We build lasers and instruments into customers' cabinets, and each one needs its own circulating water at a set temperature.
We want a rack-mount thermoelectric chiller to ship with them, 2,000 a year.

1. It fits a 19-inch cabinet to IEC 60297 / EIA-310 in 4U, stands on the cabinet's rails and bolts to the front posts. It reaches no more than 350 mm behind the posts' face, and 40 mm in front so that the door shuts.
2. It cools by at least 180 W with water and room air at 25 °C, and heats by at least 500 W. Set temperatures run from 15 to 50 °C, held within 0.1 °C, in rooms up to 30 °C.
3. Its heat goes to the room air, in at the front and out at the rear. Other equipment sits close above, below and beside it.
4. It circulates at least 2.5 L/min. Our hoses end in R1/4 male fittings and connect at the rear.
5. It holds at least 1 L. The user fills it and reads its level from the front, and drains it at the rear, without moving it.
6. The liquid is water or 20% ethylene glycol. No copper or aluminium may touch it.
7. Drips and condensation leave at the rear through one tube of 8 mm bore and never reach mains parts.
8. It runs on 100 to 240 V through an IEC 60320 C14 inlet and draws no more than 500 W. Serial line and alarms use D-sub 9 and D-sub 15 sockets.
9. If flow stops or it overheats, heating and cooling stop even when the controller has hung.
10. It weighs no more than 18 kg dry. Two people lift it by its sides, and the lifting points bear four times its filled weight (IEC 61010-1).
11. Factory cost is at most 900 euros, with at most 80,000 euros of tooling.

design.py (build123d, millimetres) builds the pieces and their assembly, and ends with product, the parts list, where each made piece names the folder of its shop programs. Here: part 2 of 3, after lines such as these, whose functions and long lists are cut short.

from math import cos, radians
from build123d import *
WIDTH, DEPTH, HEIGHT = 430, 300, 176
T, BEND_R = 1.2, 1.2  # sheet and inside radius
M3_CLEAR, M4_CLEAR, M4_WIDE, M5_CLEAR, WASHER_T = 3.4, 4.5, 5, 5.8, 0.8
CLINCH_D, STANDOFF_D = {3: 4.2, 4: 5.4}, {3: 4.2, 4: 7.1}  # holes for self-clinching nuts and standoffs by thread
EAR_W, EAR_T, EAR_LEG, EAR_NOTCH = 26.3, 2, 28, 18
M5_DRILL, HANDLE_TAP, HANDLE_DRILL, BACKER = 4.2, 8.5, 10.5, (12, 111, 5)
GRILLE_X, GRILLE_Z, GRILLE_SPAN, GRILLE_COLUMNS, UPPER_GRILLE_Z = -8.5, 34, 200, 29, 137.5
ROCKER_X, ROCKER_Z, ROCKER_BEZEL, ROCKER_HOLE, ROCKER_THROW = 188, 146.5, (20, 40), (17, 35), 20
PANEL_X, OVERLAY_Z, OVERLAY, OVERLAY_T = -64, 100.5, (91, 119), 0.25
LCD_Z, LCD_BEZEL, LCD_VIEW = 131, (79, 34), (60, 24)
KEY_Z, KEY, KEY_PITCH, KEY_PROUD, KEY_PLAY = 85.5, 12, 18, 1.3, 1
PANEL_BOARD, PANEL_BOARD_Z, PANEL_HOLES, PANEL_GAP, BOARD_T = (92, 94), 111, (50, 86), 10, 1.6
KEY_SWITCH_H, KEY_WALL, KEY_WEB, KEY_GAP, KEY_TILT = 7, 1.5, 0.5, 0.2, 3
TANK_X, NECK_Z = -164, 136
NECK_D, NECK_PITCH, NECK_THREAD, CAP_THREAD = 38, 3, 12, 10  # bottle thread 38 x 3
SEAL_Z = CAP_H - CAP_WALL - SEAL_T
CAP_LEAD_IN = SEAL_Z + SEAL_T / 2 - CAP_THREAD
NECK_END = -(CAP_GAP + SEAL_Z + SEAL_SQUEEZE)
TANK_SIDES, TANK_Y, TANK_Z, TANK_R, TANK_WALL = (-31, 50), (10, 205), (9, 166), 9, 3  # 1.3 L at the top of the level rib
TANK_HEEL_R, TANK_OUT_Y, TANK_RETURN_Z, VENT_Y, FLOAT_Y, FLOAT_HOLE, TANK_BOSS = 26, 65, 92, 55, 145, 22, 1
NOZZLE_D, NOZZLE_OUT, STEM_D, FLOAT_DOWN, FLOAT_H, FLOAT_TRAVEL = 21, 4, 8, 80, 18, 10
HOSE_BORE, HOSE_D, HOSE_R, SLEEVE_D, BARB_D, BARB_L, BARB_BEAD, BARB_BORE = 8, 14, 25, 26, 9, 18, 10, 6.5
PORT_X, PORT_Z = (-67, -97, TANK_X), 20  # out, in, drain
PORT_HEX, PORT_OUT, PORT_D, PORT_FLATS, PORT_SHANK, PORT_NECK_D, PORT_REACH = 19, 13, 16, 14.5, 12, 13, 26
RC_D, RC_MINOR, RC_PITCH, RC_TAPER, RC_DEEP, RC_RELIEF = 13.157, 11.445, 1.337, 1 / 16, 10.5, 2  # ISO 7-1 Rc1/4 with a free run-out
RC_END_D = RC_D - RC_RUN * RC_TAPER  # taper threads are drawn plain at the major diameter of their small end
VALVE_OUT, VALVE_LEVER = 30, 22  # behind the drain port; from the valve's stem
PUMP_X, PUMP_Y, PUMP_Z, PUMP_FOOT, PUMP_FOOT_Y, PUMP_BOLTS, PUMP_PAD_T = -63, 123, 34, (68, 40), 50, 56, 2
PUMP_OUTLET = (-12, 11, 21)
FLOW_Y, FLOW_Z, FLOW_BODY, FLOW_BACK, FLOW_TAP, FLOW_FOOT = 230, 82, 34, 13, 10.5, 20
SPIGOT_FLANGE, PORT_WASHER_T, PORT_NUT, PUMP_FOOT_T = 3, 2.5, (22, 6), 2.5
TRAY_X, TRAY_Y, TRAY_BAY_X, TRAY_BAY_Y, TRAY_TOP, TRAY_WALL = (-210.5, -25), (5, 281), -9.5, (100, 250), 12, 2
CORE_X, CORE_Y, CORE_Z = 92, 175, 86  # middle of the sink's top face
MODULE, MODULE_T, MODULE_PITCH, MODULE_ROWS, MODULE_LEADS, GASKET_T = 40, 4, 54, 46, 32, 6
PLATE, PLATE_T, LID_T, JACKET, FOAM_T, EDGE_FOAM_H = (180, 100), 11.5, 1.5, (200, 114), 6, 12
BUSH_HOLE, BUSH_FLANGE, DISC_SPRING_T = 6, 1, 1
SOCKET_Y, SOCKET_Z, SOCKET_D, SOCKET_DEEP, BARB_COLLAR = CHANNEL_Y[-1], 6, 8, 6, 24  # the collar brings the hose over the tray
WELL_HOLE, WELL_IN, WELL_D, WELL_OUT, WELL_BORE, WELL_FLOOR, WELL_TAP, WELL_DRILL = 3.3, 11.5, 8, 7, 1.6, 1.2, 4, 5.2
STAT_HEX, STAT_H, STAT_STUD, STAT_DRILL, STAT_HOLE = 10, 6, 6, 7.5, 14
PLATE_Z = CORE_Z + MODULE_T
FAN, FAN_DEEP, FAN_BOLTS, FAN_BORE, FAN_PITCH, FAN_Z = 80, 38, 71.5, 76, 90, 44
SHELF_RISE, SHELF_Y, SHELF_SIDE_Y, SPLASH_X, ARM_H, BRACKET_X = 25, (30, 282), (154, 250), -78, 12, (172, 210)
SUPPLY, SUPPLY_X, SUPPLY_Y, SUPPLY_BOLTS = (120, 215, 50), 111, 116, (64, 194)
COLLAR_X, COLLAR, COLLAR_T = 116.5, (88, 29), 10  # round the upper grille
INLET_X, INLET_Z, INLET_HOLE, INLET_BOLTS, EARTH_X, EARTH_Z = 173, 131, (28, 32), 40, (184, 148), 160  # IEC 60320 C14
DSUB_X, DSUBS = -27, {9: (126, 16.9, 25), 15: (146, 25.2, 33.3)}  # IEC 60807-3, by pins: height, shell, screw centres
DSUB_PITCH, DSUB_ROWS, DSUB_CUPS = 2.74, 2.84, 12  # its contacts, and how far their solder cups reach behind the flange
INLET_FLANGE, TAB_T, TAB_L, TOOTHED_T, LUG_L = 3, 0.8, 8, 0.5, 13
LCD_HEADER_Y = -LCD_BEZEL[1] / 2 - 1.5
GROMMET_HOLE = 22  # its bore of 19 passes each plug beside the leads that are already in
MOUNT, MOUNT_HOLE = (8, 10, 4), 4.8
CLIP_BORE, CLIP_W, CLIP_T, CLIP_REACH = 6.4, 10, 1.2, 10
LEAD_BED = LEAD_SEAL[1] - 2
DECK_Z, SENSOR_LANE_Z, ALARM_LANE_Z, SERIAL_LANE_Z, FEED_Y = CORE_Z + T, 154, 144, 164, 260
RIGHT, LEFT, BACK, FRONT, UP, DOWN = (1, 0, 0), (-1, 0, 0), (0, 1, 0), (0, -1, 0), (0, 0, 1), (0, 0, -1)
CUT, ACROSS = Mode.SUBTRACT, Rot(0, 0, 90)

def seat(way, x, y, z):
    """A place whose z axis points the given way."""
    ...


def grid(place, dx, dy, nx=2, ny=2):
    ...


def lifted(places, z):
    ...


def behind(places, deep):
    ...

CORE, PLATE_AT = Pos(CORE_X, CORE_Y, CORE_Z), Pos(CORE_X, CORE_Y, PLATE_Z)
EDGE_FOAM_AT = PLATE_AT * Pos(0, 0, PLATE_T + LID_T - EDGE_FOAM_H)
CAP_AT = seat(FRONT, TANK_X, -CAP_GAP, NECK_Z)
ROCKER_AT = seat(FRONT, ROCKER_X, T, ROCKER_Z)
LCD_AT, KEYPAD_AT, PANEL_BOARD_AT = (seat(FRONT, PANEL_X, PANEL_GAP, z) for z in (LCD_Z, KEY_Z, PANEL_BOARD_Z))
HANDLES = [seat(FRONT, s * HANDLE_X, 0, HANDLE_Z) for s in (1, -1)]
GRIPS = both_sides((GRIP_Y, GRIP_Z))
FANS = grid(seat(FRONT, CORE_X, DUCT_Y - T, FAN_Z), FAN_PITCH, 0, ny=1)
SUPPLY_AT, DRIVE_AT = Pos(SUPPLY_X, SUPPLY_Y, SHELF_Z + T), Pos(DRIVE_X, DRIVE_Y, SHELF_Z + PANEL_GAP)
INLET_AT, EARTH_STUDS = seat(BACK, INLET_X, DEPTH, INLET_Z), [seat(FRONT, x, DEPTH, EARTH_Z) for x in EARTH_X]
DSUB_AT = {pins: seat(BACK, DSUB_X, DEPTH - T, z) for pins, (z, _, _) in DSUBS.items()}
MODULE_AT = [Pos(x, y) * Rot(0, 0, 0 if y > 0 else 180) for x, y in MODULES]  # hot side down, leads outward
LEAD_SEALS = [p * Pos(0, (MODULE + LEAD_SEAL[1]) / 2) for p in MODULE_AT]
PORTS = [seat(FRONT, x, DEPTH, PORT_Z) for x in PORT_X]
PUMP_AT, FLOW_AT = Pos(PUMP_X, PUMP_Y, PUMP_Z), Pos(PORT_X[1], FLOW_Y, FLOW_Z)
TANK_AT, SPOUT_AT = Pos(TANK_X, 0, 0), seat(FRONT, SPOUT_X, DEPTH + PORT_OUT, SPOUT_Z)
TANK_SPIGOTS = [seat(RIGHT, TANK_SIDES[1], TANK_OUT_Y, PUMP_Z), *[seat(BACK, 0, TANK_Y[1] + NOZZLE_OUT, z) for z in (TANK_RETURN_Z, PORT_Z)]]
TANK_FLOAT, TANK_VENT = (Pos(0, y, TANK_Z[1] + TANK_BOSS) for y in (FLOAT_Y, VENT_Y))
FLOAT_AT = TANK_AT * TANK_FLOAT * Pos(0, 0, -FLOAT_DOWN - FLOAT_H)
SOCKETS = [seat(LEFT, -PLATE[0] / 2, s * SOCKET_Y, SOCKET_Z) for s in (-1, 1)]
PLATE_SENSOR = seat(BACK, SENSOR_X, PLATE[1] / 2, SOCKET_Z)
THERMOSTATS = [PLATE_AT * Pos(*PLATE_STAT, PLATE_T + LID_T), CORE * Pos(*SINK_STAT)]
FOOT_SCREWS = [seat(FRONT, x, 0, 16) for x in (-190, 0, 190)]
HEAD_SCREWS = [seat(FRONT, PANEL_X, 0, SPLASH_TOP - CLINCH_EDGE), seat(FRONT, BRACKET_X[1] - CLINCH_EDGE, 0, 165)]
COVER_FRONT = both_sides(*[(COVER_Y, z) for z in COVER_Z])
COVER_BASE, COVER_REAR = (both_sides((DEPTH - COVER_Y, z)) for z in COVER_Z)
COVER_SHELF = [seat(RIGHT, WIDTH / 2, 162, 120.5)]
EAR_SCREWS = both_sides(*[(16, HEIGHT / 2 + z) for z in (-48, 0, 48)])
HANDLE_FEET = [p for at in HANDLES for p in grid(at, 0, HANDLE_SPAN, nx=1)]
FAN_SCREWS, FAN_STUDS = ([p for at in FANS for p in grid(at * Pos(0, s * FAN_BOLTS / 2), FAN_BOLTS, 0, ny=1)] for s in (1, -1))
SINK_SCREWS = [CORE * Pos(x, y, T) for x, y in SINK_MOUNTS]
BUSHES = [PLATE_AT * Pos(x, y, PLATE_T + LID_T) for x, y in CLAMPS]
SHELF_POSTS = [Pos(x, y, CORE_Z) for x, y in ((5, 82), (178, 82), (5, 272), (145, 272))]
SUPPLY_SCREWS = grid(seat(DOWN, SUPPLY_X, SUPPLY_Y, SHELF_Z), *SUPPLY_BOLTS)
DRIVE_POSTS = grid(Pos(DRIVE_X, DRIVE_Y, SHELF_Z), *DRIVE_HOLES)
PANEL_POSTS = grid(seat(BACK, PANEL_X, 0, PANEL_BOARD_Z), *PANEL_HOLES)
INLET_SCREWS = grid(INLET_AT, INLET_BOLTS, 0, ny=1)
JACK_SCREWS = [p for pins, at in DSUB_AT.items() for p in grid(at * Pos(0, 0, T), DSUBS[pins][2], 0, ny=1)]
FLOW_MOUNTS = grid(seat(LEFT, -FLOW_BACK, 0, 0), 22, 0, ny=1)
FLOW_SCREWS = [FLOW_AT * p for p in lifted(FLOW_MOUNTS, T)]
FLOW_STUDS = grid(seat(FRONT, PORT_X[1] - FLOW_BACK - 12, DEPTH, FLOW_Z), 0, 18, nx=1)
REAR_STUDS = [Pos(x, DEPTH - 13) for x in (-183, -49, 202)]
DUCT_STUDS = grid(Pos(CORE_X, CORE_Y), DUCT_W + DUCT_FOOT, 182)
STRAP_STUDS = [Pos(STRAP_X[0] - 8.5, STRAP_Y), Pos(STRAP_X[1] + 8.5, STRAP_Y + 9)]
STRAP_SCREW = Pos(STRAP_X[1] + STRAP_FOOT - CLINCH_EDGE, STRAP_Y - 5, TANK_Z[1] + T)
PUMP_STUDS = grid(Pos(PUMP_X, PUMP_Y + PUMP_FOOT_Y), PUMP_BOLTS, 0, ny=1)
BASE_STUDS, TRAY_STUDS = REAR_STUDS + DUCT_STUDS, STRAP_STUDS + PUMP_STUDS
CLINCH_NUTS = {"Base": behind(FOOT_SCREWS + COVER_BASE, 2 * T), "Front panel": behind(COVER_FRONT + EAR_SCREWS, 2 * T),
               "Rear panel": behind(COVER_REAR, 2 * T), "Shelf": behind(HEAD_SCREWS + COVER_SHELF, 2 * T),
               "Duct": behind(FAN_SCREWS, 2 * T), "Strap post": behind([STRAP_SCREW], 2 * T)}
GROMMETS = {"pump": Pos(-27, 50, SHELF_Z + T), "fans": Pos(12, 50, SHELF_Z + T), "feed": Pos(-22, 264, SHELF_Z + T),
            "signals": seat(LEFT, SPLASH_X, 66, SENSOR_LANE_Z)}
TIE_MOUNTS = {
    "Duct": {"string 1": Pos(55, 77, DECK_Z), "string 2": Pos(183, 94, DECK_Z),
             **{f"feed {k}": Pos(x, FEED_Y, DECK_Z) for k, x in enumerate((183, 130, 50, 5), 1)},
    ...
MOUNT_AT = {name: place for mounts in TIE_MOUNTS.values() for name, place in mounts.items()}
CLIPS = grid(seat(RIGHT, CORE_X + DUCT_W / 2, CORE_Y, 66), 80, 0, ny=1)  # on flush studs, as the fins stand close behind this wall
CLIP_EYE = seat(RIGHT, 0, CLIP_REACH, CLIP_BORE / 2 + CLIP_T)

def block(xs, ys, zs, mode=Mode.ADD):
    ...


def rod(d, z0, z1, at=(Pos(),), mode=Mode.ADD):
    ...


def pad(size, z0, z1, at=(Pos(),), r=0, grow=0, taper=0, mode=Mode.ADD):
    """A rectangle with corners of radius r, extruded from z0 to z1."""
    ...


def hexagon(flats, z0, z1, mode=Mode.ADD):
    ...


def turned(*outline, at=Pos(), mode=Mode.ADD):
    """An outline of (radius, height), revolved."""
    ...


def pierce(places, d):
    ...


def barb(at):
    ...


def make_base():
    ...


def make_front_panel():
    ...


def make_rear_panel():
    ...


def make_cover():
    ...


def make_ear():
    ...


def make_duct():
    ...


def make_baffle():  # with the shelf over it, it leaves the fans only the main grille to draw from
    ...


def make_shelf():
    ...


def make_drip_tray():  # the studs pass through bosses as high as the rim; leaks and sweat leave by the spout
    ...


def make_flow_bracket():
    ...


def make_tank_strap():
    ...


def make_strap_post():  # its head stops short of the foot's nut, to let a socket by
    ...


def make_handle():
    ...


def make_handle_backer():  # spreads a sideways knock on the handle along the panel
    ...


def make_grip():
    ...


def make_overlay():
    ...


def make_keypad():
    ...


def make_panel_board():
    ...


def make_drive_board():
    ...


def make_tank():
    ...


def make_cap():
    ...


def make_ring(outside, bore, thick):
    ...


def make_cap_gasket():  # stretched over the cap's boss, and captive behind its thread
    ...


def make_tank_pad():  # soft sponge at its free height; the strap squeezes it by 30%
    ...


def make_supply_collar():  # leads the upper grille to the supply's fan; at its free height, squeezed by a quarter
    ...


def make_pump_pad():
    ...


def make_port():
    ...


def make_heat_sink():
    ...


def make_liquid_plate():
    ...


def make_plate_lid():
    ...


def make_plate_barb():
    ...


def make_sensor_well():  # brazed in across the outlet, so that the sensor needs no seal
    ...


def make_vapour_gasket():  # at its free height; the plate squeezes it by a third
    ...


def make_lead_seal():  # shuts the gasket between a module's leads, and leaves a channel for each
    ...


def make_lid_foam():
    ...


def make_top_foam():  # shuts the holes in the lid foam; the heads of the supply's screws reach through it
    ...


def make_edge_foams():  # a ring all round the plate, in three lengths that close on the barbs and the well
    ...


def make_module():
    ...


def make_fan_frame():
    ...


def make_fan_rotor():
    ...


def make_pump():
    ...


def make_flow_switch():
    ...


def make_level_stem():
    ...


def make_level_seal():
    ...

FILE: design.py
def make_spigot():
    with BuildPart() as spigot:
        rod(BARB_BEAD - 0.1, -TANK_WALL, 0)
        rod(20, 0, SPIGOT_FLANGE)
        barb(Pos(0, 0, SPIGOT_FLANGE))
        rod(BARB_BORE, -TANK_WALL, SPIGOT_FLANGE + BARB_L, mode=CUT)
    return spigot.part


def make_tank_vent():  # its membrane lets air through and holds water back
    with BuildPart() as vent:
        rod(BARB_BEAD - 0.1, -TANK_WALL, 0)
        rod(20, 0, SPIGOT_FLANGE)
        rod(BARB_BORE, -TANK_WALL, SPIGOT_FLANGE - 0.5, mode=CUT)
    return vent.part


def make_hose(start, corners, end, outside=HOSE_D, bore=HOSE_BORE):  # unstretched on its barbs
    start, end = lifted([start, end], 1)
    with BuildPart() as hose:
        with BuildLine():
            FilletPolyline(start.position, *corners, end.position, radius=HOSE_R) if corners else Line(start.position, end.position)
        with BuildSketch(start):
            Circle(outside / 2)
            Circle(bore / 2, mode=CUT)
        sweep()
    return hose.part


def make_sleeve(hose):  # at the plate it runs on over the collar to the edge foam
    start, corners, end = HOSES[hose]
    over = Pos(0, 0, (JACKET[0] - PLATE[0]) / 2 - BARB_COLLAR - 1)
    start, end = (p * over if p in PLATE_BARBS else p for p in (start, end))
    return make_hose(start, corners, end, SLEEVE_D, HOSE_D)


def make_drain_valve():  # drawn shut, with its lever across
    stem = -VALVE_OUT / 2
    with BuildPart() as valve:
        rod(RC_END_D, -1, 9)
        hexagon(PORT_HEX, -VALVE_OUT, -1)
        rod(7, 0, 16, [seat(BACK, 0, 0, stem)])
        block((-5, VALVE_LEVER), (13, 16), (stem - 4, stem + 4))
        rod(BARB_BORE, -10, 9, mode=CUT)
        rod(RC_END_D, -VALVE_OUT, RC_DEEP + RC_RELIEF - VALVE_OUT, mode=CUT)
    return valve.part


def make_drain_plug():
    with BuildPart() as plug:
        rod(RC_END_D, 0, 9)
        hexagon(6, 0, 5, CUT)
    return plug.part


def make_sensor():  # its tip lies in grease
    with BuildPart() as sensor:
        hexagon(7, 0, 4)
        rod(4, 0.5 - WELL_TAP, 0)
        rod(WELL_BORE - 0.1, WELL_FLOOR + 0.5 - WELL_IN - WELL_OUT, 0)
    return sensor.part


def make_thermostat():
    with BuildPart() as thermostat:
        rod(4, -STAT_STUD, 0)
        hexagon(STAT_HEX, 0, STAT_H)
    return thermostat.part


def make_bush():
    with BuildPart() as bush:
        turned((2.1, -6), (2.8, -6), (2.8, 0), (5, 0), (5, BUSH_FLANGE), (2.1, BUSH_FLANGE))
    return bush.part


SUPPLY_TERMINALS = dict(zip(("V-", "V+", "E", "N", "L"), grid(Pos(0, SUPPLY[1] / 2 + 6, 18), 14, 0, 5, 1)))


def make_supply():
    with BuildPart() as supply:
        pad(SUPPLY, 0, SUPPLY[2])
        pad((76, 12), 6, 18, [Pos(0, SUPPLY[1] / 2 + 6)])
        pad((1.5, 12), 18, 24, grid(Pos(0, SUPPLY[1] / 2 + 6), 14, 0, 6, 1))
        rod(4, 0, 1, SUPPLY_TERMINALS.values())  # M4 screws between barriers, each over one ring terminal
        rod(7, 1, 3, SUPPLY_TERMINALS.values())
        rod(4, 0, 9, grid(Pos(), *SUPPLY_BOLTS), CUT)
        rod(38, -3, 0, [seat(FRONT, COLLAR_X - SUPPLY_X, -SUPPLY[1] / 2, SUPPLY[2] / 2)], CUT)
    return supply.part


INLET_TABS = dict(zip("NEL", grid(Pos(0, 0, -40 - TAB_L), 9, 0, 3, 1)))


def make_inlet():
    with BuildPart() as inlet:
        pad((INLET_BOLTS + 9, INLET_HOLE[1] + 3), 0, INLET_FLANGE, r=4)
        pad(INLET_HOLE, -40, 0, grow=-0.5)
        pad((TAB_T, 6.3), 0, TAB_L, INLET_TABS.values())
        with BuildSketch(Pos(0, 4, INLET_FLANGE)) as mouth:
            Rectangle(24, 16)
            chamfer(mouth.vertices().group_by(Axis.Y)[-1], 4.5)
        extrude(amount=-17, mode=CUT)
        pad((2, 4), -14, 0, [Pos(-7, 2), Pos(0, 6), Pos(7, 2)])
        pierce(grid(Pos(), INLET_BOLTS, 0, ny=1), M3_CLEAR)
    return inlet.part


ROCKER_TABS = dict(zip(("N1", "N2", "L1", "L2"), grid(Pos(0, 0, -26 - TAB_L), 9, 20)))  # line below, load above


def make_rocker_body():
    hole = ROCKER_HOLE[1] / 2
    with BuildPart() as body:
        pad(ROCKER_BEZEL, 0, 3, r=1)
        chamfer(body.edges().group_by(Axis.Z)[-1], 0.6)
        pad(ROCKER_HOLE, -26, 0, grow=-0.3)
        with BuildSketch(Plane.YZ):  # snap wings
            Polygon((hole - 1, -12), (hole + 0.5, -T), (hole - 1, -T), align=None)
            mirror(about=Plane.YZ)
        extrude(amount=4, both=True)
        pad((TAB_T, 6.3), 0, TAB_L, ROCKER_TABS.values())
        pad((13, 28), -9, 3, mode=CUT)
    return body.part


def make_rocker():
    with BuildPart() as rocker:
        with BuildSketch(Plane.YZ):
            Polygon((-12, -3), (12, -3), (13, 3), (11, 7), (0, 3.8), (-12.5, 3.4), align=None)
        extrude(amount=6.45, both=True)
    return rocker.part


def make_lcd_frame():
    with BuildPart() as frame:
        pad(LCD_BEZEL, 4, PANEL_GAP)
        pad(LCD_BEZEL, 2.5, 4, grow=6)  # its own board, on two rows of pins
        pad((40.6, 2.5), 0, 2.5, [Pos(0, s * LCD_HEADER_Y) for s in (1, -1)])
        pad(LCD_VIEW, PANEL_GAP - 3, PANEL_GAP, mode=CUT)
    return frame.part


def make_lcd_glass():
    with BuildPart() as glass:
        pad(LCD_VIEW, PANEL_GAP - 3, PANEL_GAP - 0.4)
    return glass.part


def make_key_switch():
    with BuildPart() as switch:
        pad((6, 6), 0, 3.5)
        rod(3.5, 3.5, KEY_SWITCH_H)
    return switch.part


def dsub_contacts(pins):
    """By their numbers: on a socket's face, with the long row up, they count from the right."""
    return [p for s, n in ((1, pins // 2 + 1), (-1, pins // 2)) for p in grid(Pos(0, s * DSUB_ROWS / 2), -DSUB_PITCH, 0, n, 1)]


def make_dsub(pins):
    _, shell, screws = DSUBS[pins]
    with BuildPart() as socket:
        pad((screws + 5.8, 12.5), -5, 0, r=1)
        pad((shell, 9), -10, -5)
        with BuildSketch() as face:
            Trapezoid(shell, 7.9, 80, rotation=180)
            fillet(face.vertices(), 2.5)
        extrude(amount=6)
        rod(1.1, 1, 6, dsub_contacts(pins), CUT)
        rod(1.6, -DSUB_CUPS, -10, dsub_contacts(pins))
        rod(3, -5, 0, grid(Pos(), screws, 0, ny=1), CUT)
    return socket.part


def make_jack_screw():
    with BuildPart() as screw:
        hexagon(4.75, 0, 4.8)
        rod(3, -6, 0)
        rod(2.6, 1, 4.8, mode=CUT)
    return screw.part


def make_grommet():
    r = GROMMET_HOLE / 2
    with BuildPart() as grommet:
        turned((r - 1.5, -T - 2), (r - 0.3, -T - 2), (r + 0.6, -T), (r, -T), (r, 0), (r + 2, 0), (r + 2, 1.5), (r - 1.5, 1.5))
    return grommet.part


def make_tie_mount():
    r = MOUNT_HOLE / 2
    with BuildPart() as mount:
        pad(MOUNT, 0, MOUNT[2], r=1)
        pad((4, MOUNT[1]), 1.2, 2.8, mode=CUT)
        turned((0, 0), (r - 0.4, 0), (r - 0.4, -T), (r + 0.5, -T), (r - 1.4, -T - 2.5), (0, -T - 2.5))
        pad((1.4, MOUNT[1]), -T - 2.5, 0, mode=CUT)
    return mount.part


def make_cable_clip():
    with BuildPart() as clip:
        block((-CLIP_W / 2, CLIP_W / 2), (-CLIP_W / 2, CLIP_REACH), (0, 2 * CLIP_T))
        rod(CLIP_BORE + 2 * CLIP_T, -CLIP_W / 2, CLIP_W / 2, [CLIP_EYE])
        rod(CLIP_BORE, -CLIP_W / 2, CLIP_W / 2, [CLIP_EYE], CUT)
        pierce([Pos()], M4_CLEAR)
    return clip.part


def make_earth_lug():
    with BuildPart() as lug:
        rod(8, 0, TAB_T)
        block((-9, 0), (-2, 2), (0, TAB_T))
        rod(3.6, 6, LUG_L, [seat(LEFT, 0, 0, 2)])
        pierce([Pos()], 4.3)
    return lug.part


def make_pan_screw(d, length):
    head, high = {3: (5.6, 2.4), 4: (8, 3.1), 5: (9.5, 3.7)}[d]
    with BuildPart() as screw:
        rod(head, 0, high)
        fillet(screw.edges().sort_by(Axis.Z)[-1], 0.55 * high)
        rod(d, -length, 0)
        pad((d, d / 5), high / 2, high, [Pos(), Rot(0, 0, 90)], mode=CUT)
    return screw.part


def make_clamp_screw():
    with BuildPart() as screw:
        rod(7, 0, 4)
        rod(4, -25, 0)
        hexagon(3, 1.8, 4, CUT)
    return screw.part


def make_nut(d, flats, high):
    with BuildPart() as nut:
        hexagon(flats, 0, high)
        rod(d, 0, high, mode=CUT)
    return nut.part


def make_lock_nut():
    with BuildPart() as nut:
        hexagon(7, 0, 3.2)
        rod(6.2, 3.2, 5)
        rod(4, 0, 5, mode=CUT)
    return nut.part


def make_clinch_nut(d):
    body, high = {3: (6.3, 1.5), 4: (7.9, 2)}[d]
    with BuildPart() as nut:
        rod(body, 0, high)
        rod(CLINCH_D[d], -0.9, 0)
        pierce([Pos()], d)
    return nut.part


def make_stud(length):
    with BuildPart() as stud:
        rod(4, 0, length)
    return stud.part


# Hoses in the order of the flow: first barb, corners, last barb. Their bends are cured in on a mandrel
TANK_BARBS = [TANK_AT * p for p in lifted(TANK_SPIGOTS, SPIGOT_FLANGE)]
PLATE_BARBS = [PLATE_AT * p for p in lifted(SOCKETS, BARB_COLLAR)]
PORT_BARBS = lifted(PORTS, PORT_REACH)
HOSES = {
    "Suction hose": (TANK_BARBS[0], [(PUMP_X, TANK_OUT_Y, PUMP_Z)], PUMP_AT * seat(FRONT, 0, 0, 0)),
    "Pump hose": (PUMP_AT * Pos(*PUMP_OUTLET), [(PUMP_X + PUMP_OUTLET[0], CORE_Y - SOCKET_Y, PLATE_Z + SOCKET_Z)], PLATE_BARBS[0]),
    "Outlet hose": (PLATE_BARBS[1], [(PORT_X[0], CORE_Y + SOCKET_Y, z) for z in (PLATE_Z + SOCKET_Z, PORT_Z)], PORT_BARBS[0]),
    "Inlet hose": (PORT_BARBS[1], [(PORT_X[1], FLOW_Y, PORT_Z)], FLOW_AT * seat(DOWN, 0, 0, -FLOW_BODY / 2)),
    "Return hose": (FLOW_AT * Pos(0, 0, FLOW_BODY / 2), [(PORT_X[1], FLOW_Y, 143), (TANK_X, 256, 143), (TANK_X, 256, TANK_RETURN_Z)],
                    TANK_BARBS[1]),
    "Drain hose": (TANK_BARBS[2], [], PORT_BARBS[2]),
}


# Wiring. A run names its ends and holds in turn, each with the free length and the points that lead to the next
BOARD_IN, SOCKETS_IN = "Board screw-8", "Jack screw-4"  # the steps after which leads are plugged


def header(ref, **more):
    return {ref: {"board": "Drive board-1", "ref": ref, "after": SOCKETS_IN, **more}}


def lead(copy, place, pitch=2):
    """Where a unit's own wires leave it, along the place's z."""
    return {"on": copy, "by": "lead", "at": place.position, "out": Plane(place).z_dir, "row": Plane(place).x_dir, "pitch": pitch}


def terminals(copy, by, unit, places, names, out, **more):
    pins = {name: (unit * places[name]).position for name in names}
    return {"on": copy, "by": by, "at": sum(pins.values(), Vector()) / len(pins), "out": out, "pins": pins, "after": SOCKETS_IN, **more}


def mount_copy(name):
    return f"Tie mount-{list(MOUNT_AT).index(name) + 1}"


def ties(bundle, *names, **more):
    """Ties of heat-stabilised nylon, 105 C, round a bundle of that diameter."""
    return {name: {"tie": mount_copy(name), "at": (MOUNT_AT[name] * Pos(0, 0, MOUNT[2] + bundle / 2)).position,
                   "along": Plane(MOUNT_AT[name]).x_dir, **more} for name in names}


def by_grommet(name, x=0, y=0, z=0):
    return (GROMMETS[name] * Pos(x, y, z)).position


def covered(cover, *via):
    return {"via": via, "cover": cover}


def pin_to_pin(a, b, nets, size, colours, amps):
    return [[net, f"{a}.{k}", f"{b}.{k}", f"{size} {colour}", amps] for k, (net, colour) in enumerate(zip(nets.split(), colours.split()), 1)]


def mains_wiring():
    """AWG16 on fully insulated receptacles behind the 10 A fuse; the 24 V pair bears the supply's whole 25 A."""
    def supply(*names):
        return terminals("Power supply-1", "ring M4", SUPPLY_AT, SUPPLY_TERMINALS, names, BACK, row=UP)

    def inlet(*names):
        return terminals("Mains inlet-1", "spade 6.3", INLET_AT, INLET_TABS, names, FRONT)

    def earth(k, name, unit, *way):
        lug = {"on": f"Earth stud-{k}", "drawn": f"Earth lug-{k}", "by": "ring M4", "out": LEFT, "row": FRONT,
               "at": (EARTH_STUDS[k - 1] * Pos(-LUG_L, 0, T + TOOTHED_T + 2)).position}
        return {"name": f"{name.title()} earth", "after": f"Earth nut-{k}", "ends": {name: unit, "stud": lug}, "runs": [[name, *way, "stud"]],
                "wires": [["PE", f"{name}.E", "stud.1", "AWG16 600 V green-yellow"]]}

    return [
        {"name": "Mains", "after": SOCKETS_IN,
         "ends": {"inlet": inlet("L", "N"), "supply": supply("L", "N"),
                  "switch": terminals("Power switch-1", "spade 6.3", ROCKER_AT, ROCKER_TABS, ROCKER_TABS, BACK)},
         "holds": ties(8.5, "mains 1", "mains 2") | ties(6.5, "mains 3"),
         "runs": [["inlet", 49, (185, 222, 126), "mains 1"], covered("sleeve", "mains 1", 99, "mains 2"), ["mains 2", 69, (183, 75, 134), "switch"],
                  ["supply", 36, "mains 3", 78, (187, 241, 119), "mains 1"]],
         "wires": [[net, a, b, f"AWG16 600 V {colour}", 5] for pole, colour in (("L", "brown"), ("N", "blue"))
                   for net, a, b in ((pole, f"inlet.{pole}", f"switch.{pole}1"), (f"{pole}_SWITCHED", f"switch.{pole}2", f"supply.{pole}"))]},
        earth(1, "inlet", inlet("E"), 106, (174, 229, 143), (166, 246, 157), (158, 280, 160)),
        earth(2, "supply", supply("E"), 78, (111, 262, 138), (116, 286, 157)),
        {"name": "24 V", "after": SOCKETS_IN, "ends": {"supply": supply("V+", "V-")} | header("J1"), "holds": ties(7.5, "24 V"),
         "runs": [["supply", 56, (80, 263, 124), "24 V", 55, (30, 269, 125), "J1"]],
         "wires": [["VIN", "supply.V+", "J1.1", "AWG14 silicone red", 16.6], ["GND", "supply.V-", "J1.2", "AWG14 silicone black", 16.6]]}]


def module_wiring():
    """Two strings of three modules, whose own leads bear the 20 A fuse. Each splice is a parallel crimp in glue-lined shrink tube."""
    def spliced(name, splices, *leads):
        """Each lead is bedded in its channel in neutral-cure silicone, against damp air and pull, and goes on to its net's splice."""
        ends, holds, runs, wires = {net: {"by": "splice", "at": at, "along": RIGHT} for net, at in splices.items()}, {}, [], []
        for m, colour, net, *way in leads:
            end, x = f"M{m} {colour}", MODULE_LEADS / (-2 if colour == "red" else 2)
            root = CORE * MODULE_AT[m - 1] * seat(BACK, x, MODULE / 2, MODULE_T / 2)
            ends[end] = lead(f"Peltier module-{m}", root)
            holds[f"{end} seal"] = {"by": "glue", "on": "Heat sink-1", "at": (root * Pos(0, 0, LEAD_BED)).position, "along": Plane(root).z_dir}
            runs.append([end, LEAD_BED, f"{end} seal", *way])
            wires.append([net, f"{end}.1", f"{net}.1", f"AWG16 silicone {colour}", 7])
        return {"name": name, "after": "Lead seal-6", "ends": ends, "holds": holds, "runs": runs, "wires": wires}

    def link(a, b):
        """The loop from one module to the next widens to take the splice."""
        net, middle = f"LINK_{a}{b}", CORE * MODULE_AT[a - 1] * Pos(MODULE_PITCH / 2, MODULE / 2 + LEAD_BED)
        return spliced(f"Module link {a}-{b}", {net: (middle * Pos(0, 22, 14)).position},
                       *[(m, colour, net, 42, *[(middle * Pos(s * x, y, z)).position for x, y, z in ((18, 13, 7), (11, 22, 14))], net)
                         for m, colour, s in ((a, "black", -1), (b, "red", 1))])

    feed = spliced("Module feed", {"TEC_A": (76, FEED_Y, DECK_Z + 7.5), "TEC_B": (104, FEED_Y, DECK_Z + 7.5)},
                   (3, "red", "TEC_A", 43, (164, 105, 97), "string 2"),
                   (1, "black", "TEC_B", 70, (23, 104, 98), (35, 86, 103), "string 1", 129.5, (155, 91, 93), "string 2"),
                   (4, "red", "TEC_A", 51, (23, 245, 97), "feed 3"),
                   (6, "black", "TEC_B", 54, (160, 245, 97), "feed 2"))
    feed["ends"] |= header("J2")
    feed["holds"] |= ties(3, "string 1") | ties(6.5, "string 2", "feed 1", "feed 2") | ties(7.5, "feed 3", "feed 4")
    for k, p in enumerate(CLIPS, 1):
        feed["holds"][f"clip {k}"] = {"by": f"Cable clip-{k}", "at": (p * CLIP_EYE).position, "along": BACK, "after": "Nut-15"}
    feed["runs"] += [covered("sleeve", "string 2", 59, (201, 106, 86), "clip 1", 80.5, "clip 2", 62, (201, 246, 86), "feed 1"),
                     ["feed 1", 53.2, "feed 2", 26.1, "TEC_B"], ["TEC_B", 28.1, "TEC_A"],
                     ["TEC_A", 26.1, "feed 3", 45.2, "feed 4", 67, by_grommet("feed"), "J2"]]
    feed["wires"] += [["TEC_A", "TEC_A.1", "J2.2", "AWG14 silicone orange", 14], ["TEC_B", "TEC_B.1", "J2.1", "AWG14 silicone violet", 14]]
    return [feed, link(3, 2), link(2, 1), link(4, 5), link(5, 6)]


def unit_wiring():
    """Fans, pump and thermostats come with their plugs on; the motors' leads bear the 5 A fuse."""
    plate, sink = (p * seat(FRONT, 0, -STAT_HEX / 2, STAT_H - 2) for p in THERMOSTATS)
    left, right = (p * seat(BACK, 25, FAN / 2, 6) for p in FANS)
    alike, in_series = "marked J4 and J5; a swap is harmless, the nets are the same", "by lead colour; a swap is harmless, they are in series"
    return [
        {"name": "Fans", "after": "Fan screw-4",
         "ends": {"left fan": lead("Fan-1", left), "right fan": lead("Fan-2", right)} | header("J4", keyed=alike) | header("J5", keyed=alike),
         "holds": ties(4, "fan 1", "fan 2") | {"fork": {"at": by_grommet("fans", -5, 8, 26), "along": (0, 1, 2)}},
         "runs": [["right fan", 36, "fan 2", 90.5, "fan 1"], ["left fan", 36, "fan 1", 70, by_grommet("fans"), "fork"],
                  ["fork", 48, "J4"], ["fork", 48, "J5"]],
         "wires": [*pin_to_pin("left fan", "J4", "VAUX FAN_LOW", "AWG22", "red black", 0.6),
                   *pin_to_pin("right fan", "J5", "VAUX FAN_LOW", "AWG22", "red black", 0.6)]},
        {"name": "Pump and thermostats", "after": "Nut-7",
         "ends": {"motor": lead("Pump-1", PUMP_AT * Pos(0, 62, 19)), "plate": lead("Thermostat-1", plate), "sink": lead("Thermostat-2", sink)}
         | header("J3") | header("J8", keyed=in_series) | header("J9", keyed=in_series),
         "holds": ties(2.5, "stat 1", "stat 2") | ties(4, "pump", "riser")
         | {"seal": {"by": "glue", "on": "Lid foam-1", "at": (plate * Pos(0, 0, 26)).position, "along": FRONT},
            "fork": {"at": by_grommet("pump", 3, 8, 26), "along": (0, 1, 2)}},
         "runs": [["plate", 26, "seal", 55, (89, 97, 100), "stat 1", 63.5, "stat 2"], ["sink", 42, (33, 93, 91), "stat 2"],
                  ["stat 2", 75, (-18, 80, 84), (-20, 60, 72), "riser"],
                  ["motor", 118, (-52, 172, 68), (-20, 125, 64), "pump", 62, (-19, 60, 67), "riser", 53, by_grommet("pump", 2), "fork"],
                  ["fork", 48, "J8"], ["fork", 48, "J9"], ["fork", 82, (4, 78, 160), "J3"]],
         "wires": [*pin_to_pin("motor", "J3", "VAUX PUMP_LOW", "AWG20", "red black", 1.3),
                   *pin_to_pin("plate", "J8", "LOOP1 LOOP2", "AWG24 PTFE", "white white", 0.04),
                   *pin_to_pin("sink", "J9", "LOOP2 LOOP3", "AWG24 PTFE", "orange orange", 0.04)]}]


def signal_wiring():
    """Signals keep to the splash wall, away from mains and motors. The sockets' cups are soldered and sleeved at the bench."""
    def socket(copy, pins, *used):
        cups = {str(k): p for k, p in enumerate(lifted(dsub_contacts(pins), -DSUB_CUPS), 1)}
        return {"socket": terminals(copy, "solder", DSUB_AT[pins], cups, map(str, used), FRONT)}

    def sensor_pair(net, a, pin_a, b, pin_b):
        return {"kind": "2x0.14 PTFE twisted pair", "d": 2.4, "from": a, "to": b,
                "cores": [[net, str(pin_a), str(pin_b), "red", 0.001], ["GND", str(pin_a + 1), str(pin_b + 1), "white", 0.001]]}

    def to_socket(ref, wires, amps):
        return [[net, f"{ref}.{k}", f"socket.{pin}", f"AWG24 {colour}", amps] for k, (pin, (net, colour)) in enumerate(wires.items(), 1)]

    serial = {1: ("RS485_A", "white"), 9: ("RS485_B", "orange"), 5: ("GND", "black")}
    alarm = {8: ("NC1", "orange"), 6: ("NO1", "yellow"), 7: ("COM1", "black"), 11: ("NC2", "violet"), 9: ("NO2", "pink"), 10: ("COM2", "grey")}
    return [
        {"name": "Sensors", "after": "Nut-3",
         "ends": {"Pt1000": lead("Sensor-1", PLATE_AT * PLATE_SENSOR * Pos(0, 0, WELL_OUT + 4)),
                  "flow": lead("Flow switch-1", FLOW_AT * seat(FRONT, 0, -16, 0)),
                  "level": lead("Level switch-1", TANK_AT * TANK_FLOAT * Rot(0, 0, 30) * seat(RIGHT, 11, 0, 3))}
         | header("J10") | header("J6") | header("J7"),
         "holds": ties(2.5, "probe 1") | ties(2.5, "probe 2", "probe 3", after=BOARD_IN) | ties(4.5, "sensors 1", "sensors 2", after=BOARD_IN)
         | {"fork": {"at": by_grommet("signals", 2, -3, -12), "along": RIGHT}},
         "runs": [["Pt1000", 74, (38, 258, 105), (34, 280, 98), "probe 1", 118, (-60, 284, 94), (-82, 273, 104), "probe 2", 43, "probe 3",
                   83.5, "sensors 1", 63.5, "sensors 2", 54, (-88, 80, 156), by_grommet("signals", 2, -3), "fork"],
                  ["flow", 108, (-96, 196, 84), (-88, 190, 135), "sensors 1"], ["level", 105, (-116, 154, 171), (-92, 134, 163), "sensors 2"],
                  ["fork", 46, "J10"], ["fork", 50, "J6"], ["fork", 58, "J7"]],
         "wires": [*pin_to_pin("flow", "J7", "LOOP0 LOOP1", "AWG24", "yellow yellow", 0.04),
                   *pin_to_pin("level", "J6", "LOOP_IN LOOP0", "AWG24", "grey grey", 0.04)],
         "cables": [sensor_pair("PT", "Pt1000", 1, "J10", 1)]},
        # its loop lets the front come 70 forward, for a hand to reach the plug
        {"name": "Panel", "after": SOCKETS_IN, "ends": header("J11") | {"display": {"board": "Panel board-1", "ref": "J1"}},
         "holds": ties(4, "panel"),
         "runs": [covered("twisted", "J11", 88, (-65, 94, 148), (-66, 72, 149), by_grommet("signals", -3, 4), "panel",
                          125, (-86, 64, 90), (-94, 50, 64), (-96, 35, 90), "display")],
         "wires": pin_to_pin("J11", "display", "+5V GND SDA SCL KEY", "AWG24", "red black white yellow grey", 0.04)},
        {"name": "Serial", "after": SOCKETS_IN, "ends": socket("Serial socket-1", 9, *serial) | header("J12"),
         "holds": ties(3, "serial 1", "serial 2"),
         "runs": [covered("twisted", "socket", 84, (-38, 271, 129), (-64, 265, 152), "serial 1", 88.5, "serial 2", 54, "J12")],
         "wires": to_socket("J12", serial, 0.06)},
        {"name": "Alarm", "after": SOCKETS_IN, "ends": socket("Alarm socket-1", 15, 3, 4, *alarm) | header("J13"),
         "holds": ties(5, "alarm 1", "alarm 2"),
         "runs": [covered("ties", "socket", 82, (-45, 262, 148), "alarm 1"), ["alarm 1", 44.2, "alarm 2", 60, (-67, 152, 152), "J13"]],
         "wires": to_socket("J13", alarm, 1), "cables": [sensor_pair("PT_EXT", "J13", 7, "socket", 3)]}]


if __name__ == "__main__":
    screw_m3, screw_m4, short_m4 = make_pan_screw(3, 8), make_pan_screw(4, 8), make_pan_screw(4, 6)
    nut, clinch_nut, stud = make_lock_nut(), make_clinch_nut(4), make_stud(10)
    corner_foam, end_foam, edge_foam = make_edge_foams()
    post, module, tie_mount = make_ring(STANDOFF_D[3], 3, PANEL_GAP), make_module(), make_tie_mount()
    cover_screws = sorted(COVER_FRONT + COVER_BASE + COVER_REAR + COVER_SHELF, key=lambda p: -p.position.X)

    assembly = Compound(children=[
        Pos() * make_base(),  # Base-1
        Pos() * make_front_panel(),  # Front panel-1
        Pos() * make_rear_panel(),  # Rear panel-1
        Pos() * make_cover(),  # Cover-1
        Pos() * make_ear(),  # Rack ear-1
        Pos(0, 0, HEIGHT) * Rot(0, 180, 0) * make_ear(),  # Rack ear-2
        Pos() * make_duct(),  # Duct-1
        Pos() * make_shelf(),  # Shelf-1
        Pos() * make_drip_tray(),  # Drip tray-1
        Pos() * make_baffle(),  # Air baffle-1
        Pos() * make_flow_bracket(),  # Flow bracket-1
        Pos() * make_tank_strap(),  # Tank strap-1
        Pos() * make_strap_post(),  # Strap post-1
        STRAP_SCREW * short_m4,  # Strap screw-1
        *[p * make_handle() for p in HANDLES],  # Handle
        *[p * make_handle_backer() for p in behind(HANDLES, T)],  # Handle backer
        *[p * make_grip() for p in GRIPS],  # Side grip
        seat(FRONT, PANEL_X, 0, OVERLAY_Z) * make_overlay(),  # Overlay-1
        KEYPAD_AT * make_keypad(),  # Keypad-1
        PANEL_BOARD_AT * Pos(0, 0, -BOARD_T) * make_panel_board(),  # Panel board-1
        *[p * make_key_switch() for p in grid(KEYPAD_AT, KEY_PITCH, 0, 5, 1)],  # Key switch
        LCD_AT * make_lcd_frame(),  # LCD module-1
        LCD_AT * make_lcd_glass(),  # LCD glass-1
        ROCKER_AT * make_rocker_body(),  # Power switch-1
        ROCKER_AT * make_rocker(),  # Rocker-1
        TANK_AT * make_tank(),  # Tank-1
        CAP_AT * make_cap(),  # Fill cap-1
        CAP_AT * Pos(0, 0, SEAL_Z) * make_cap_gasket(),  # Cap gasket-1
        TANK_AT * Pos(sum(TANK_SIDES) / 2, sum(TANK_Y) / 2, T + TRAY_WALL) * make_tank_pad(),  # Tank pad-1
        *[TANK_AT * p * make_spigot() for p in TANK_SPIGOTS],  # Spigot
        TANK_AT * TANK_VENT * make_tank_vent(),  # Tank vent-1
        TANK_AT * TANK_FLOAT * make_level_stem(),  # Level switch-1
        TANK_AT * TANK_FLOAT * make_level_seal(),  # Level seal-1
        FLOAT_AT * make_ring(19, STEM_D + 0.4, FLOAT_H),  # Float-1
        PUMP_AT * make_pump(),  # Pump-1
        Pos(PUMP_X, PUMP_Y + PUMP_FOOT_Y, TRAY_TOP) * make_pump_pad(),  # Pump pad-1
        FLOW_AT * make_flow_switch(),  # Flow switch-1
        *[p * make_port() for p in PORTS],  # Port
        *[p * make_ring(28, 17, PORT_WASHER_T) for p in lifted(PORTS, T)],  # Port washer
        *[p * Rot(0, 0, 30) * make_nut(PORT_D, *PORT_NUT) for p in lifted(PORTS, T + PORT_WASHER_T)],  # Port nut
        PORTS[2] * Pos(0, 0, -PORT_OUT) * make_drain_valve(),  # Drain valve-1
        PORTS[2] * Pos(0, 0, -PORT_OUT - VALVE_OUT) * make_drain_plug(),  # Drain plug-1
        Pos() * make_hose(*HOSES["Suction hose"]),  # Suction hose-1
        Pos() * make_hose(*HOSES["Pump hose"]),  # Pump hose-1
        Pos() * make_hose(*HOSES["Outlet hose"]),  # Outlet hose-1
        Pos() * make_hose(*HOSES["Inlet hose"]),  # Inlet hose-1
        Pos() * make_hose(*HOSES["Return hose"]),  # Return hose-1
        Pos() * make_hose(*HOSES["Drain hose"]),  # Drain hose-1
        Pos() * make_sleeve("Suction hose"),  # Suction sleeve-1
        Pos() * make_sleeve("Pump hose"),  # Pump sleeve-1
        Pos() * make_sleeve("Outlet hose"),  # Outlet sleeve-1
        Pos() * make_sleeve("Inlet hose"),  # Inlet sleeve-1
        Pos() * make_sleeve("Return hose"),  # Return sleeve-1
        *[p * make_ring(HOSE_D + 1, HOSE_D - 0.6, 6) for a, _, b in HOSES.values() for p in lifted([a, b], 3)],  # Hose clip
        CORE * make_heat_sink(),  # Heat sink-1
        *[CORE * p * module for p in MODULE_AT],  # Peltier module
        CORE * make_vapour_gasket(),  # Vapour gasket-1
        *[CORE * p * make_lead_seal() for p in LEAD_SEALS],  # Lead seal
        PLATE_AT * make_liquid_plate(),  # Liquid plate-1
        PLATE_AT * Pos(0, 0, PLATE_T) * make_plate_lid(),  # Plate lid-1
        *[PLATE_AT * p * make_plate_barb() for p in SOCKETS],  # Plate barb
        PLATE_AT * Pos(0, 0, PLATE_T + LID_T) * make_lid_foam(),  # Lid foam-1
        PLATE_AT * Pos(0, 0, PLATE_T + LID_T + FOAM_T) * make_top_foam(),  # Top foam-1
        EDGE_FOAM_AT * edge_foam,  # Edge foam-1
        EDGE_FOAM_AT * end_foam,  # End foam-1
        EDGE_FOAM_AT * corner_foam,  # Corner foam-1
        *[p * make_bush() for p in BUSHES],  # Insulating bush
        *[p * make_ring(9, 4.3, DISC_SPRING_T) for p in lifted(BUSHES, BUSH_FLANGE)],  # Conical washer
        *[p * make_clamp_screw() for p in lifted(BUSHES, BUSH_FLANGE + DISC_SPRING_T)],  # Clamp screw
        PLATE_AT * PLATE_SENSOR * make_sensor_well(),  # Sensor well-1
        PLATE_AT * PLATE_SENSOR * Pos(0, 0, WELL_OUT) * make_sensor(),  # Sensor-1
        *[p * make_thermostat() for p in THERMOSTATS],  # Thermostat
        *[p * make_fan_frame() for p in FANS],  # Fan
        *[p * make_fan_rotor() for p in FANS],  # Fan rotor
        SUPPLY_AT * make_supply(),  # Power supply-1
        seat(BACK, COLLAR_X, T, UPPER_GRILLE_Z) * make_supply_collar(),  # Supply collar-1
        DRIVE_AT * make_drive_board(),  # Drive board-1
        INLET_AT * make_inlet(),  # Mains inlet-1
        DSUB_AT[9] * make_dsub(9),  # Serial socket-1
        DSUB_AT[15] * make_dsub(15),  # Alarm socket-1
        *[p * make_jack_screw() for p in JACK_SCREWS],  # Jack screw
        *[p * make_grommet() for p in GROMMETS.values()],  # Grommet
        *[p * tie_mount for p in MOUNT_AT.values()],  # Tie mount
        *[p * make_cable_clip() for p in CLIPS],  # Cable clip
        *[p * stud for p in lifted(CLIPS, -T)],  # Clip stud
        *[p * stud for p in EARTH_STUDS],  # Earth stud
        *[p * make_earth_lug() for p in lifted(EARTH_STUDS, T + TOOTHED_T)],  # Earth lug
        *[p * make_ring(8, 4.3, TOOTHED_T) for z in (0, TOOTHED_T + TAB_T) for p in lifted(EARTH_STUDS, T + z)],  # Earth washer
        *[p * make_nut(4, 7, 3.2) for p in lifted(EARTH_STUDS, T + TAB_T + 2 * TOOTHED_T)],  # Earth nut
        *[p * stud for p in BASE_STUDS],  # Stud
        *[p * stud for p in FLOW_STUDS],  # Bracket stud
        *[p * stud for p in lifted(FAN_STUDS, -2 * T)],  # Fan stud
        *[p * make_stud(25) for p in TRAY_STUDS],  # Tray stud
        *[p * make_ring(9, 4.3, WASHER_T) for p in lifted(REAR_STUDS, 2 * T)],  # Washer
        *[p * clinch_nut for places in CLINCH_NUTS.values() for p in places],  # Clinch nut
        *[p * make_clinch_nut(3) for p in behind(INLET_SCREWS, T)],  # Inlet nut
        *[p * nut for p in lifted(REAR_STUDS, 2 * T + WASHER_T) + lifted(DUCT_STUDS, 2 * T) + lifted(STRAP_STUDS, TRAY_TOP + T)],  # Nut
        *[p * nut for p in lifted(PUMP_STUDS, TRAY_TOP + PUMP_PAD_T + PUMP_FOOT_T) + lifted(FLOW_STUDS, 2 * T)],  # Nut
        *[p * nut for p in lifted(CLIPS, 2 * CLIP_T)],  # Nut
        *[p * post for p in PANEL_POSTS + DRIVE_POSTS],  # Board standoff
        *[p * screw_m3 for p in lifted(PANEL_POSTS + DRIVE_POSTS, PANEL_GAP + BOARD_T)],  # Board screw
        *[p * make_ring(STANDOFF_D[4], 4, SHELF_RISE) for p in SHELF_POSTS],  # Shelf standoff
        *[p * screw_m4 for p in lifted(SHELF_POSTS, SHELF_RISE + T)],  # Shelf screw
        *[p * screw_m4 for p in SINK_SCREWS],  # Sink screw
        *[p * short_m4 for p in SUPPLY_SCREWS],  # Supply screw
        *[p * make_pan_screw(4, 10) for p in FLOW_SCREWS],  # Rear screw
        *[p * screw_m3 for p in lifted(INLET_SCREWS, INLET_FLANGE)],  # Inlet screw
        *[p * make_pan_screw(4, 45) for p in lifted(FAN_SCREWS, FAN_DEEP)],  # Fan screw
        *[p * make_pan_screw(5, 12) for p in behind(HANDLE_FEET, T + BACKER[2])],  # Handle screw
        *[p * short_m4 for p in FOOT_SCREWS + HEAD_SCREWS],  # Front screw
        *[p * short_m4 for p in cover_screws],  # Cover screw
        *[p * screw_m4 for p in lifted(EAR_SCREWS, EAR_T)],  # Ear screw
    ])

    def copies(name, last, first=1):
        return [f"{name}-{k}" for k in range(first, last + 1)]

    def clinched(sheet):
        """A sheet's nuts, and the side that each comes from."""
        nuts = [(name, Axis(p).direction) for name, places in CLINCH_NUTS.items() for p in places]
        return {f"Clinch nut-{k}": way for k, (name, way) in enumerate(nuts, 1) if name == sheet}

    def mounts(sheet):
        """A sheet's tie mounts, and the side that each comes from."""
        return {mount_copy(name): Axis(p).direction for name, p in TIE_MOUNTS[sheet].items()}

    def made(folder, material, finish, **more):
        return {"folder": folder, "material": material, "finish": finish, **more}

    def bought(name, material, finish, grams, **more):
        return {"bought": name, "material": material, "finish": finish, "grams": grams, **more}

    def threads(male, d, pitch, length, places=(Pos(),)):
        return [{"male": male, "d": d, "pitch": pitch, "from": p.position, "to": (p * Pos(0, 0, length)).position} for p in places]

    def put(what, way=UP, travel=30):
        return {"put": [what] if isinstance(what, str) else what, "from": way, "travel": travel}

    def press_nuts(sheet):
        return [put(c, way, 10) for c, way in clinched(sheet).items()]

    def push_mounts(sheet):
        return [put(c, way, 10) for c, way in mounts(sheet).items()]

    def group(name, first, *steps):
        return {"group": name, "steps": [{"put": [first]}, *steps]}

    def fit_hose(name, way):
        """Each hose goes on its first barb at the bench, with its clips and sleeve; the sleeve is pushed back to shut a clip."""
        k, hose = list(HOSES).index(f"{name} hose"), f"{name} hose-1"
        threaded = [copies("Hose clip", 2 * k + 2, 2 * k + 1)] + [[f"{name} sleeve-1"]] * (name in SLEEVED)
        return [put(hose, way, 25), *[{"put": what, "along": hose} for what in threaded]]

    SLEEVED = ("Suction", "Pump", "Outlet", "Inlet", "Return")
    PAINT, ZINC, STEEL, GALVANISED, STAINLESS = "#dcd9cc paint", "zinc steel", "steel DC01", "galvanised steel DX51D", "stainless steel 304"
    BREAKER = "two-pole snap-in rocker switch and circuit breaker 250 V 10 A"
    DISPLAY = "LCD display module 20 x 4 with green LED backlight 5 V 0.2 W"
    BLOWER = "brushless fan 80 x 38, 24 V 14 W, 2.7 m3/min free, 480 Pa shut"
    LEVEL = "PP reed float level switch 24 V with EPDM compression seal"
    cell = (KEY_PITCH - KEY_WALL) / 2
    product = {
        "name": "Rack-mount thermoelectric chiller",
        "yearly": 2000,
        "pieces": {
            "Base": made("base", GALVANISED, ZINC),
            "Front panel": made("front_panel", STEEL, PAINT),
            "Rear panel": made("rear_panel", GALVANISED, ZINC),
            "Cover": made("cover", STEEL, PAINT),  # earthed, like front and ears, by masked faces under its screws
            "Rack ear": made("ear", STEEL, PAINT),
            "Duct": made("duct", GALVANISED, ZINC),
            "Shelf": made("shelf", GALVANISED, ZINC),
            "Drip tray": made("drip_tray", "ABS V0", "grey plastic"),
            "Air baffle": made("baffle", "aluminium 5052-H32", "aluminium"),
            "Flow bracket": made("flow_bracket", GALVANISED, ZINC),
            "Tank strap": made("tank_strap", GALVANISED, ZINC),
            "Strap post": made("strap_post", GALVANISED, ZINC),
            "Handle": made("handle", STAINLESS, "chrome"),  # polished, not plated
            "Handle backer": made("handle_backer", "mild steel S235", ZINC),
            "Side grip": made("grip", "ABS", "#dcc392 plastic"),
            "Overlay": made("overlay", "PET", "#1763c4 plastic"),
            "Keypad": made("keypad", "silicone", "#efe6d2 plastic"),
            "Panel board": made("panel_board", "FR4", "green plastic"),
            "Drive board": made("drive_board", "FR4", "green plastic"),
            "Tank": made("tank", "HDPE", "#cdd0dc plastic",
                         threads=threads(True, NECK_D, NECK_PITCH, NECK_THREAD, [seat(BACK, 0, NECK_END, NECK_Z)])),
            "Fill cap": made("cap", "PP", "#efeef0 plastic", threads=threads(False, NECK_D, NECK_PITCH, CAP_THREAD, [Pos(0, 0, CAP_LEAD_IN)])),
            "Cap gasket": made("cap_gasket", "rubber EPDM", "black rubber"),
            "Tank pad": made("tank_pad", "foam", "black rubber"),
            "Pump pad": made("pump_pad", "rubber EPDM", "black rubber"),
            "Port": made("port", STAINLESS, "stainless steel"),
            "Heat sink": made("heat_sink", "aluminium 6063-T6", "aluminium"),
            "Liquid plate": made("liquid_plate", STAINLESS, "stainless steel"),
            "Plate lid": made("plate_lid", STAINLESS, "stainless steel"),
            "Plate barb": made("plate_barb", STAINLESS, "stainless steel"),
            "Sensor well": made("sensor_well", STAINLESS, "stainless steel"),
            "Vapour gasket": made("vapour_gasket", "foam", "black rubber"),
            "Lead seal": made("lead_seal", "foam", "black rubber"),
            "Lid foam": made("lid_foam", "foam", "black rubber"),
            "Top foam": made("top_foam", "foam", "black rubber"),
            "Edge foam": made("edge_foam", "foam", "black rubber"),
            "End foam": made("end_foam", "foam", "black rubber"),
            "Corner foam": made("corner_foam", "foam", "black rubber"),
            "Supply collar": made("supply_collar", "foam", "black rubber"),
            "Peltier module": bought("Peltier module 40 x 40 x 4, 127 couples, 0.9 ohm, sealed, lapped to one height, run at 7.7 V 50 W",
                                     "alumina", "white plastic", 25),
            "Key switch": bought("tactile switch 6 x 6 x 7, 12 V 50 mA", "PA6", "black plastic", 0.4),
            "LCD module": bought(DISPLAY, "FR4", "#35282c paint", 25),
            "LCD glass": bought(DISPLAY, "glass", "#8fae24 plastic", 10),
            "Power switch": bought(BREAKER, "PA6 V0", "#333436 plastic", 25),
            "Rocker": bought(BREAKER, "PA6 V0", "#3d3f42 plastic", 3),
            "Spigot": bought("spin-weld hose barb 9, HDPE", "HDPE", "white plastic", 2),
            "Tank vent": bought("spin-weld vent with ePTFE membrane, HDPE", "HDPE", "white plastic", 1),
            "Drain valve": bought("mini ball valve R1/4 to Rc1/4 with PTFE seats", STAINLESS, "stainless steel", 70,
                                  threads=threads(True, RC_END_D, RC_PITCH, 9)
                                  + threads(False, RC_END_D, RC_PITCH, RC_DEEP, [Pos(0, 0, -VALVE_OUT)])),
            "Drain plug": bought("hexagon socket pipe plug R1/4", STAINLESS, "stainless steel", 8, threads=threads(True, RC_END_D, RC_PITCH, 9)),
            "Level switch": bought(LEVEL, "PP", "white plastic", 15),
            "Level seal": bought(LEVEL, "rubber EPDM", "black rubber", 3),
            "Float": bought(LEVEL, "PP", "white plastic", 3),
            "Pump": bought("magnetic-drive centrifugal pump 24 V 30 W, 4 L/min at 1 bar", "PPS-GF40", "black plastic", 400),
            "Flow switch": bought("reed flow switch 24 V, 1 L/min, barbs 9", "PP", "grey plastic", 45,
                                  threads=threads(False, 4, 0.7, -FLOW_TAP, FLOW_MOUNTS)),
            **{f"{name} hose": bought("preformed EPDM elbow hose 8 x 14, R25", "rubber EPDM", "black rubber", 15) for name in SLEEVED},
            "Drain hose": bought("EPDM hose 8 x 14", "rubber EPDM", "black rubber", 8),
            **{f"{name} sleeve": bought("closed-cell foam pipe sleeve 14 x 6", "foam", "black rubber", 3) for name in SLEEVED},
            "Hose clip": bought("stepless hose clip 13.2 to 15.7", STAINLESS, "stainless steel", 2),
            "Insulating bush": bought("insulating shoulder bush M4", "PPS-GF40", "#8a6b3d plastic", 0.3),
            "Conical washer": bought("conical spring washer DIN 6796 M4", "stainless spring steel 301", "stainless steel", 0.4),
            "Sensor": bought("Pt1000 temperature sensor, tip 1.5, in an M4 holder", "PEEK", "#b9a582 plastic", 2, threads=threads(True, 4, 0.7, 0.5 - WELL_TAP)),
            "Thermostat": bought("sealed bimetal thermostat cut-out 70 C, M4 stud, potted leads", "aluminium 6061-T6", "aluminium", 3,
                                 threads=threads(True, 4, 0.7, -STAT_STUD)),
            "Fan": bought(BLOWER, "PBT-GF30 V0", "black plastic", 130),
            "Fan rotor": bought(BLOWER, "PBT-GF30 V0", "black plastic", 60),
            "Power supply": bought("enclosed switching power supply with fan, 100-240 V in, 24 V 600 W out", "aluminium 5052-H32", "black paint", 1200,
                                   threads=threads(False, 4, 0.7, 9, grid(Pos(), *SUPPLY_BOLTS))),
            "Mains inlet": bought("IEC 60320 C14 inlet with filter and fuse, 250 V 10 A", "PA6 V0", "black plastic", 60),
            **{name: bought(f"D-sub {pins} socket", "PBT-GF30 V0", ZINC, pins, threads=threads(False, 3, 0.5, -5, grid(Pos(), DSUBS[pins][2], 0, ny=1)))
               for name, pins in (("Serial socket", 9), ("Alarm socket", 15))},
            "Jack screw": bought("D-sub jack screw M3 / M2.6", "brass C360", "nickel", 1, threads=threads(True, 3, 0.5, -6)),
            "Grommet": bought("cable grommet 22, bore 19", "rubber EPDM", "black rubber", 2),
            "Tie mount": bought("push-in cable tie mount for a 4.8 hole", "PA6 V0", "white plastic", 0.4),
            "Cable clip": bought("cable P-clip 6.4, M4", "PA6 V0", "white plastic", 0.6),
            "Earth lug": bought("crimp ring terminal M4, tinned", "brass C260", "brass", 1),
            "Earth washer": bought("toothed lock washer DIN 6798 A M4", "spring steel", ZINC, 0.1),
            "Port washer": bought("washer ISO 7092 16, 17 x 28 x 2.5", STAINLESS, "stainless steel", 7),
            "Port nut": bought("bulkhead lock nut ISO 8434-1 M16x1.5, 22 across flats", STAINLESS, "stainless steel", 11,
                               threads=threads(False, PORT_D, 1.5, PORT_NUT[1])),  # at 32 N m it holds twice the torque of a pipe fitting
            "Clamp screw": {"bought": "ISO4762 M4x25", "finish": "stainless steel"},  # 1.3 kN each: 1.1 MPa on the modules
            "Board standoff": {"bought": "STANDOFF M3x10"},
            "Shelf standoff": {"bought": "STANDOFF M4x25"},
            "Fan screw": {"bought": "ISO7045 M4x45"},  # with a nylon locking patch
            "Handle screw": {"bought": "ISO7045 M5x12"},
            "Rear screw": {"bought": "ISO7045 M4x10"},
            "Clinch nut": {"bought": "CLINCH M4"},
            "Inlet nut": {"bought": "CLINCH M3"},
            "Nut": {"bought": "ISO10511 M4"},
            "Earth nut": {"bought": "ISO4032 M4"},
            "Washer": {"bought": "ISO7089 M4"},
            "Tray stud": {"bought": "STUD M4x25"},
            **{name: {"bought": "STUD M4x10"} for name in ("Stud", "Earth stud", "Bracket stud", "Fan stud", "Clip stud")},
            **{f"{name} screw": {"bought": "ISO7045 M3x8"} for name in ("Board", "Inlet")},
            **{f"{name} screw": {"bought": "ISO7045 M4x6"} for name in ("Strap", "Supply", "Front", "Cover")},
            **{f"{name} screw": {"bought": "ISO7045 M4x8"} for name in ("Shelf", "Sink", "Ear")},
        },
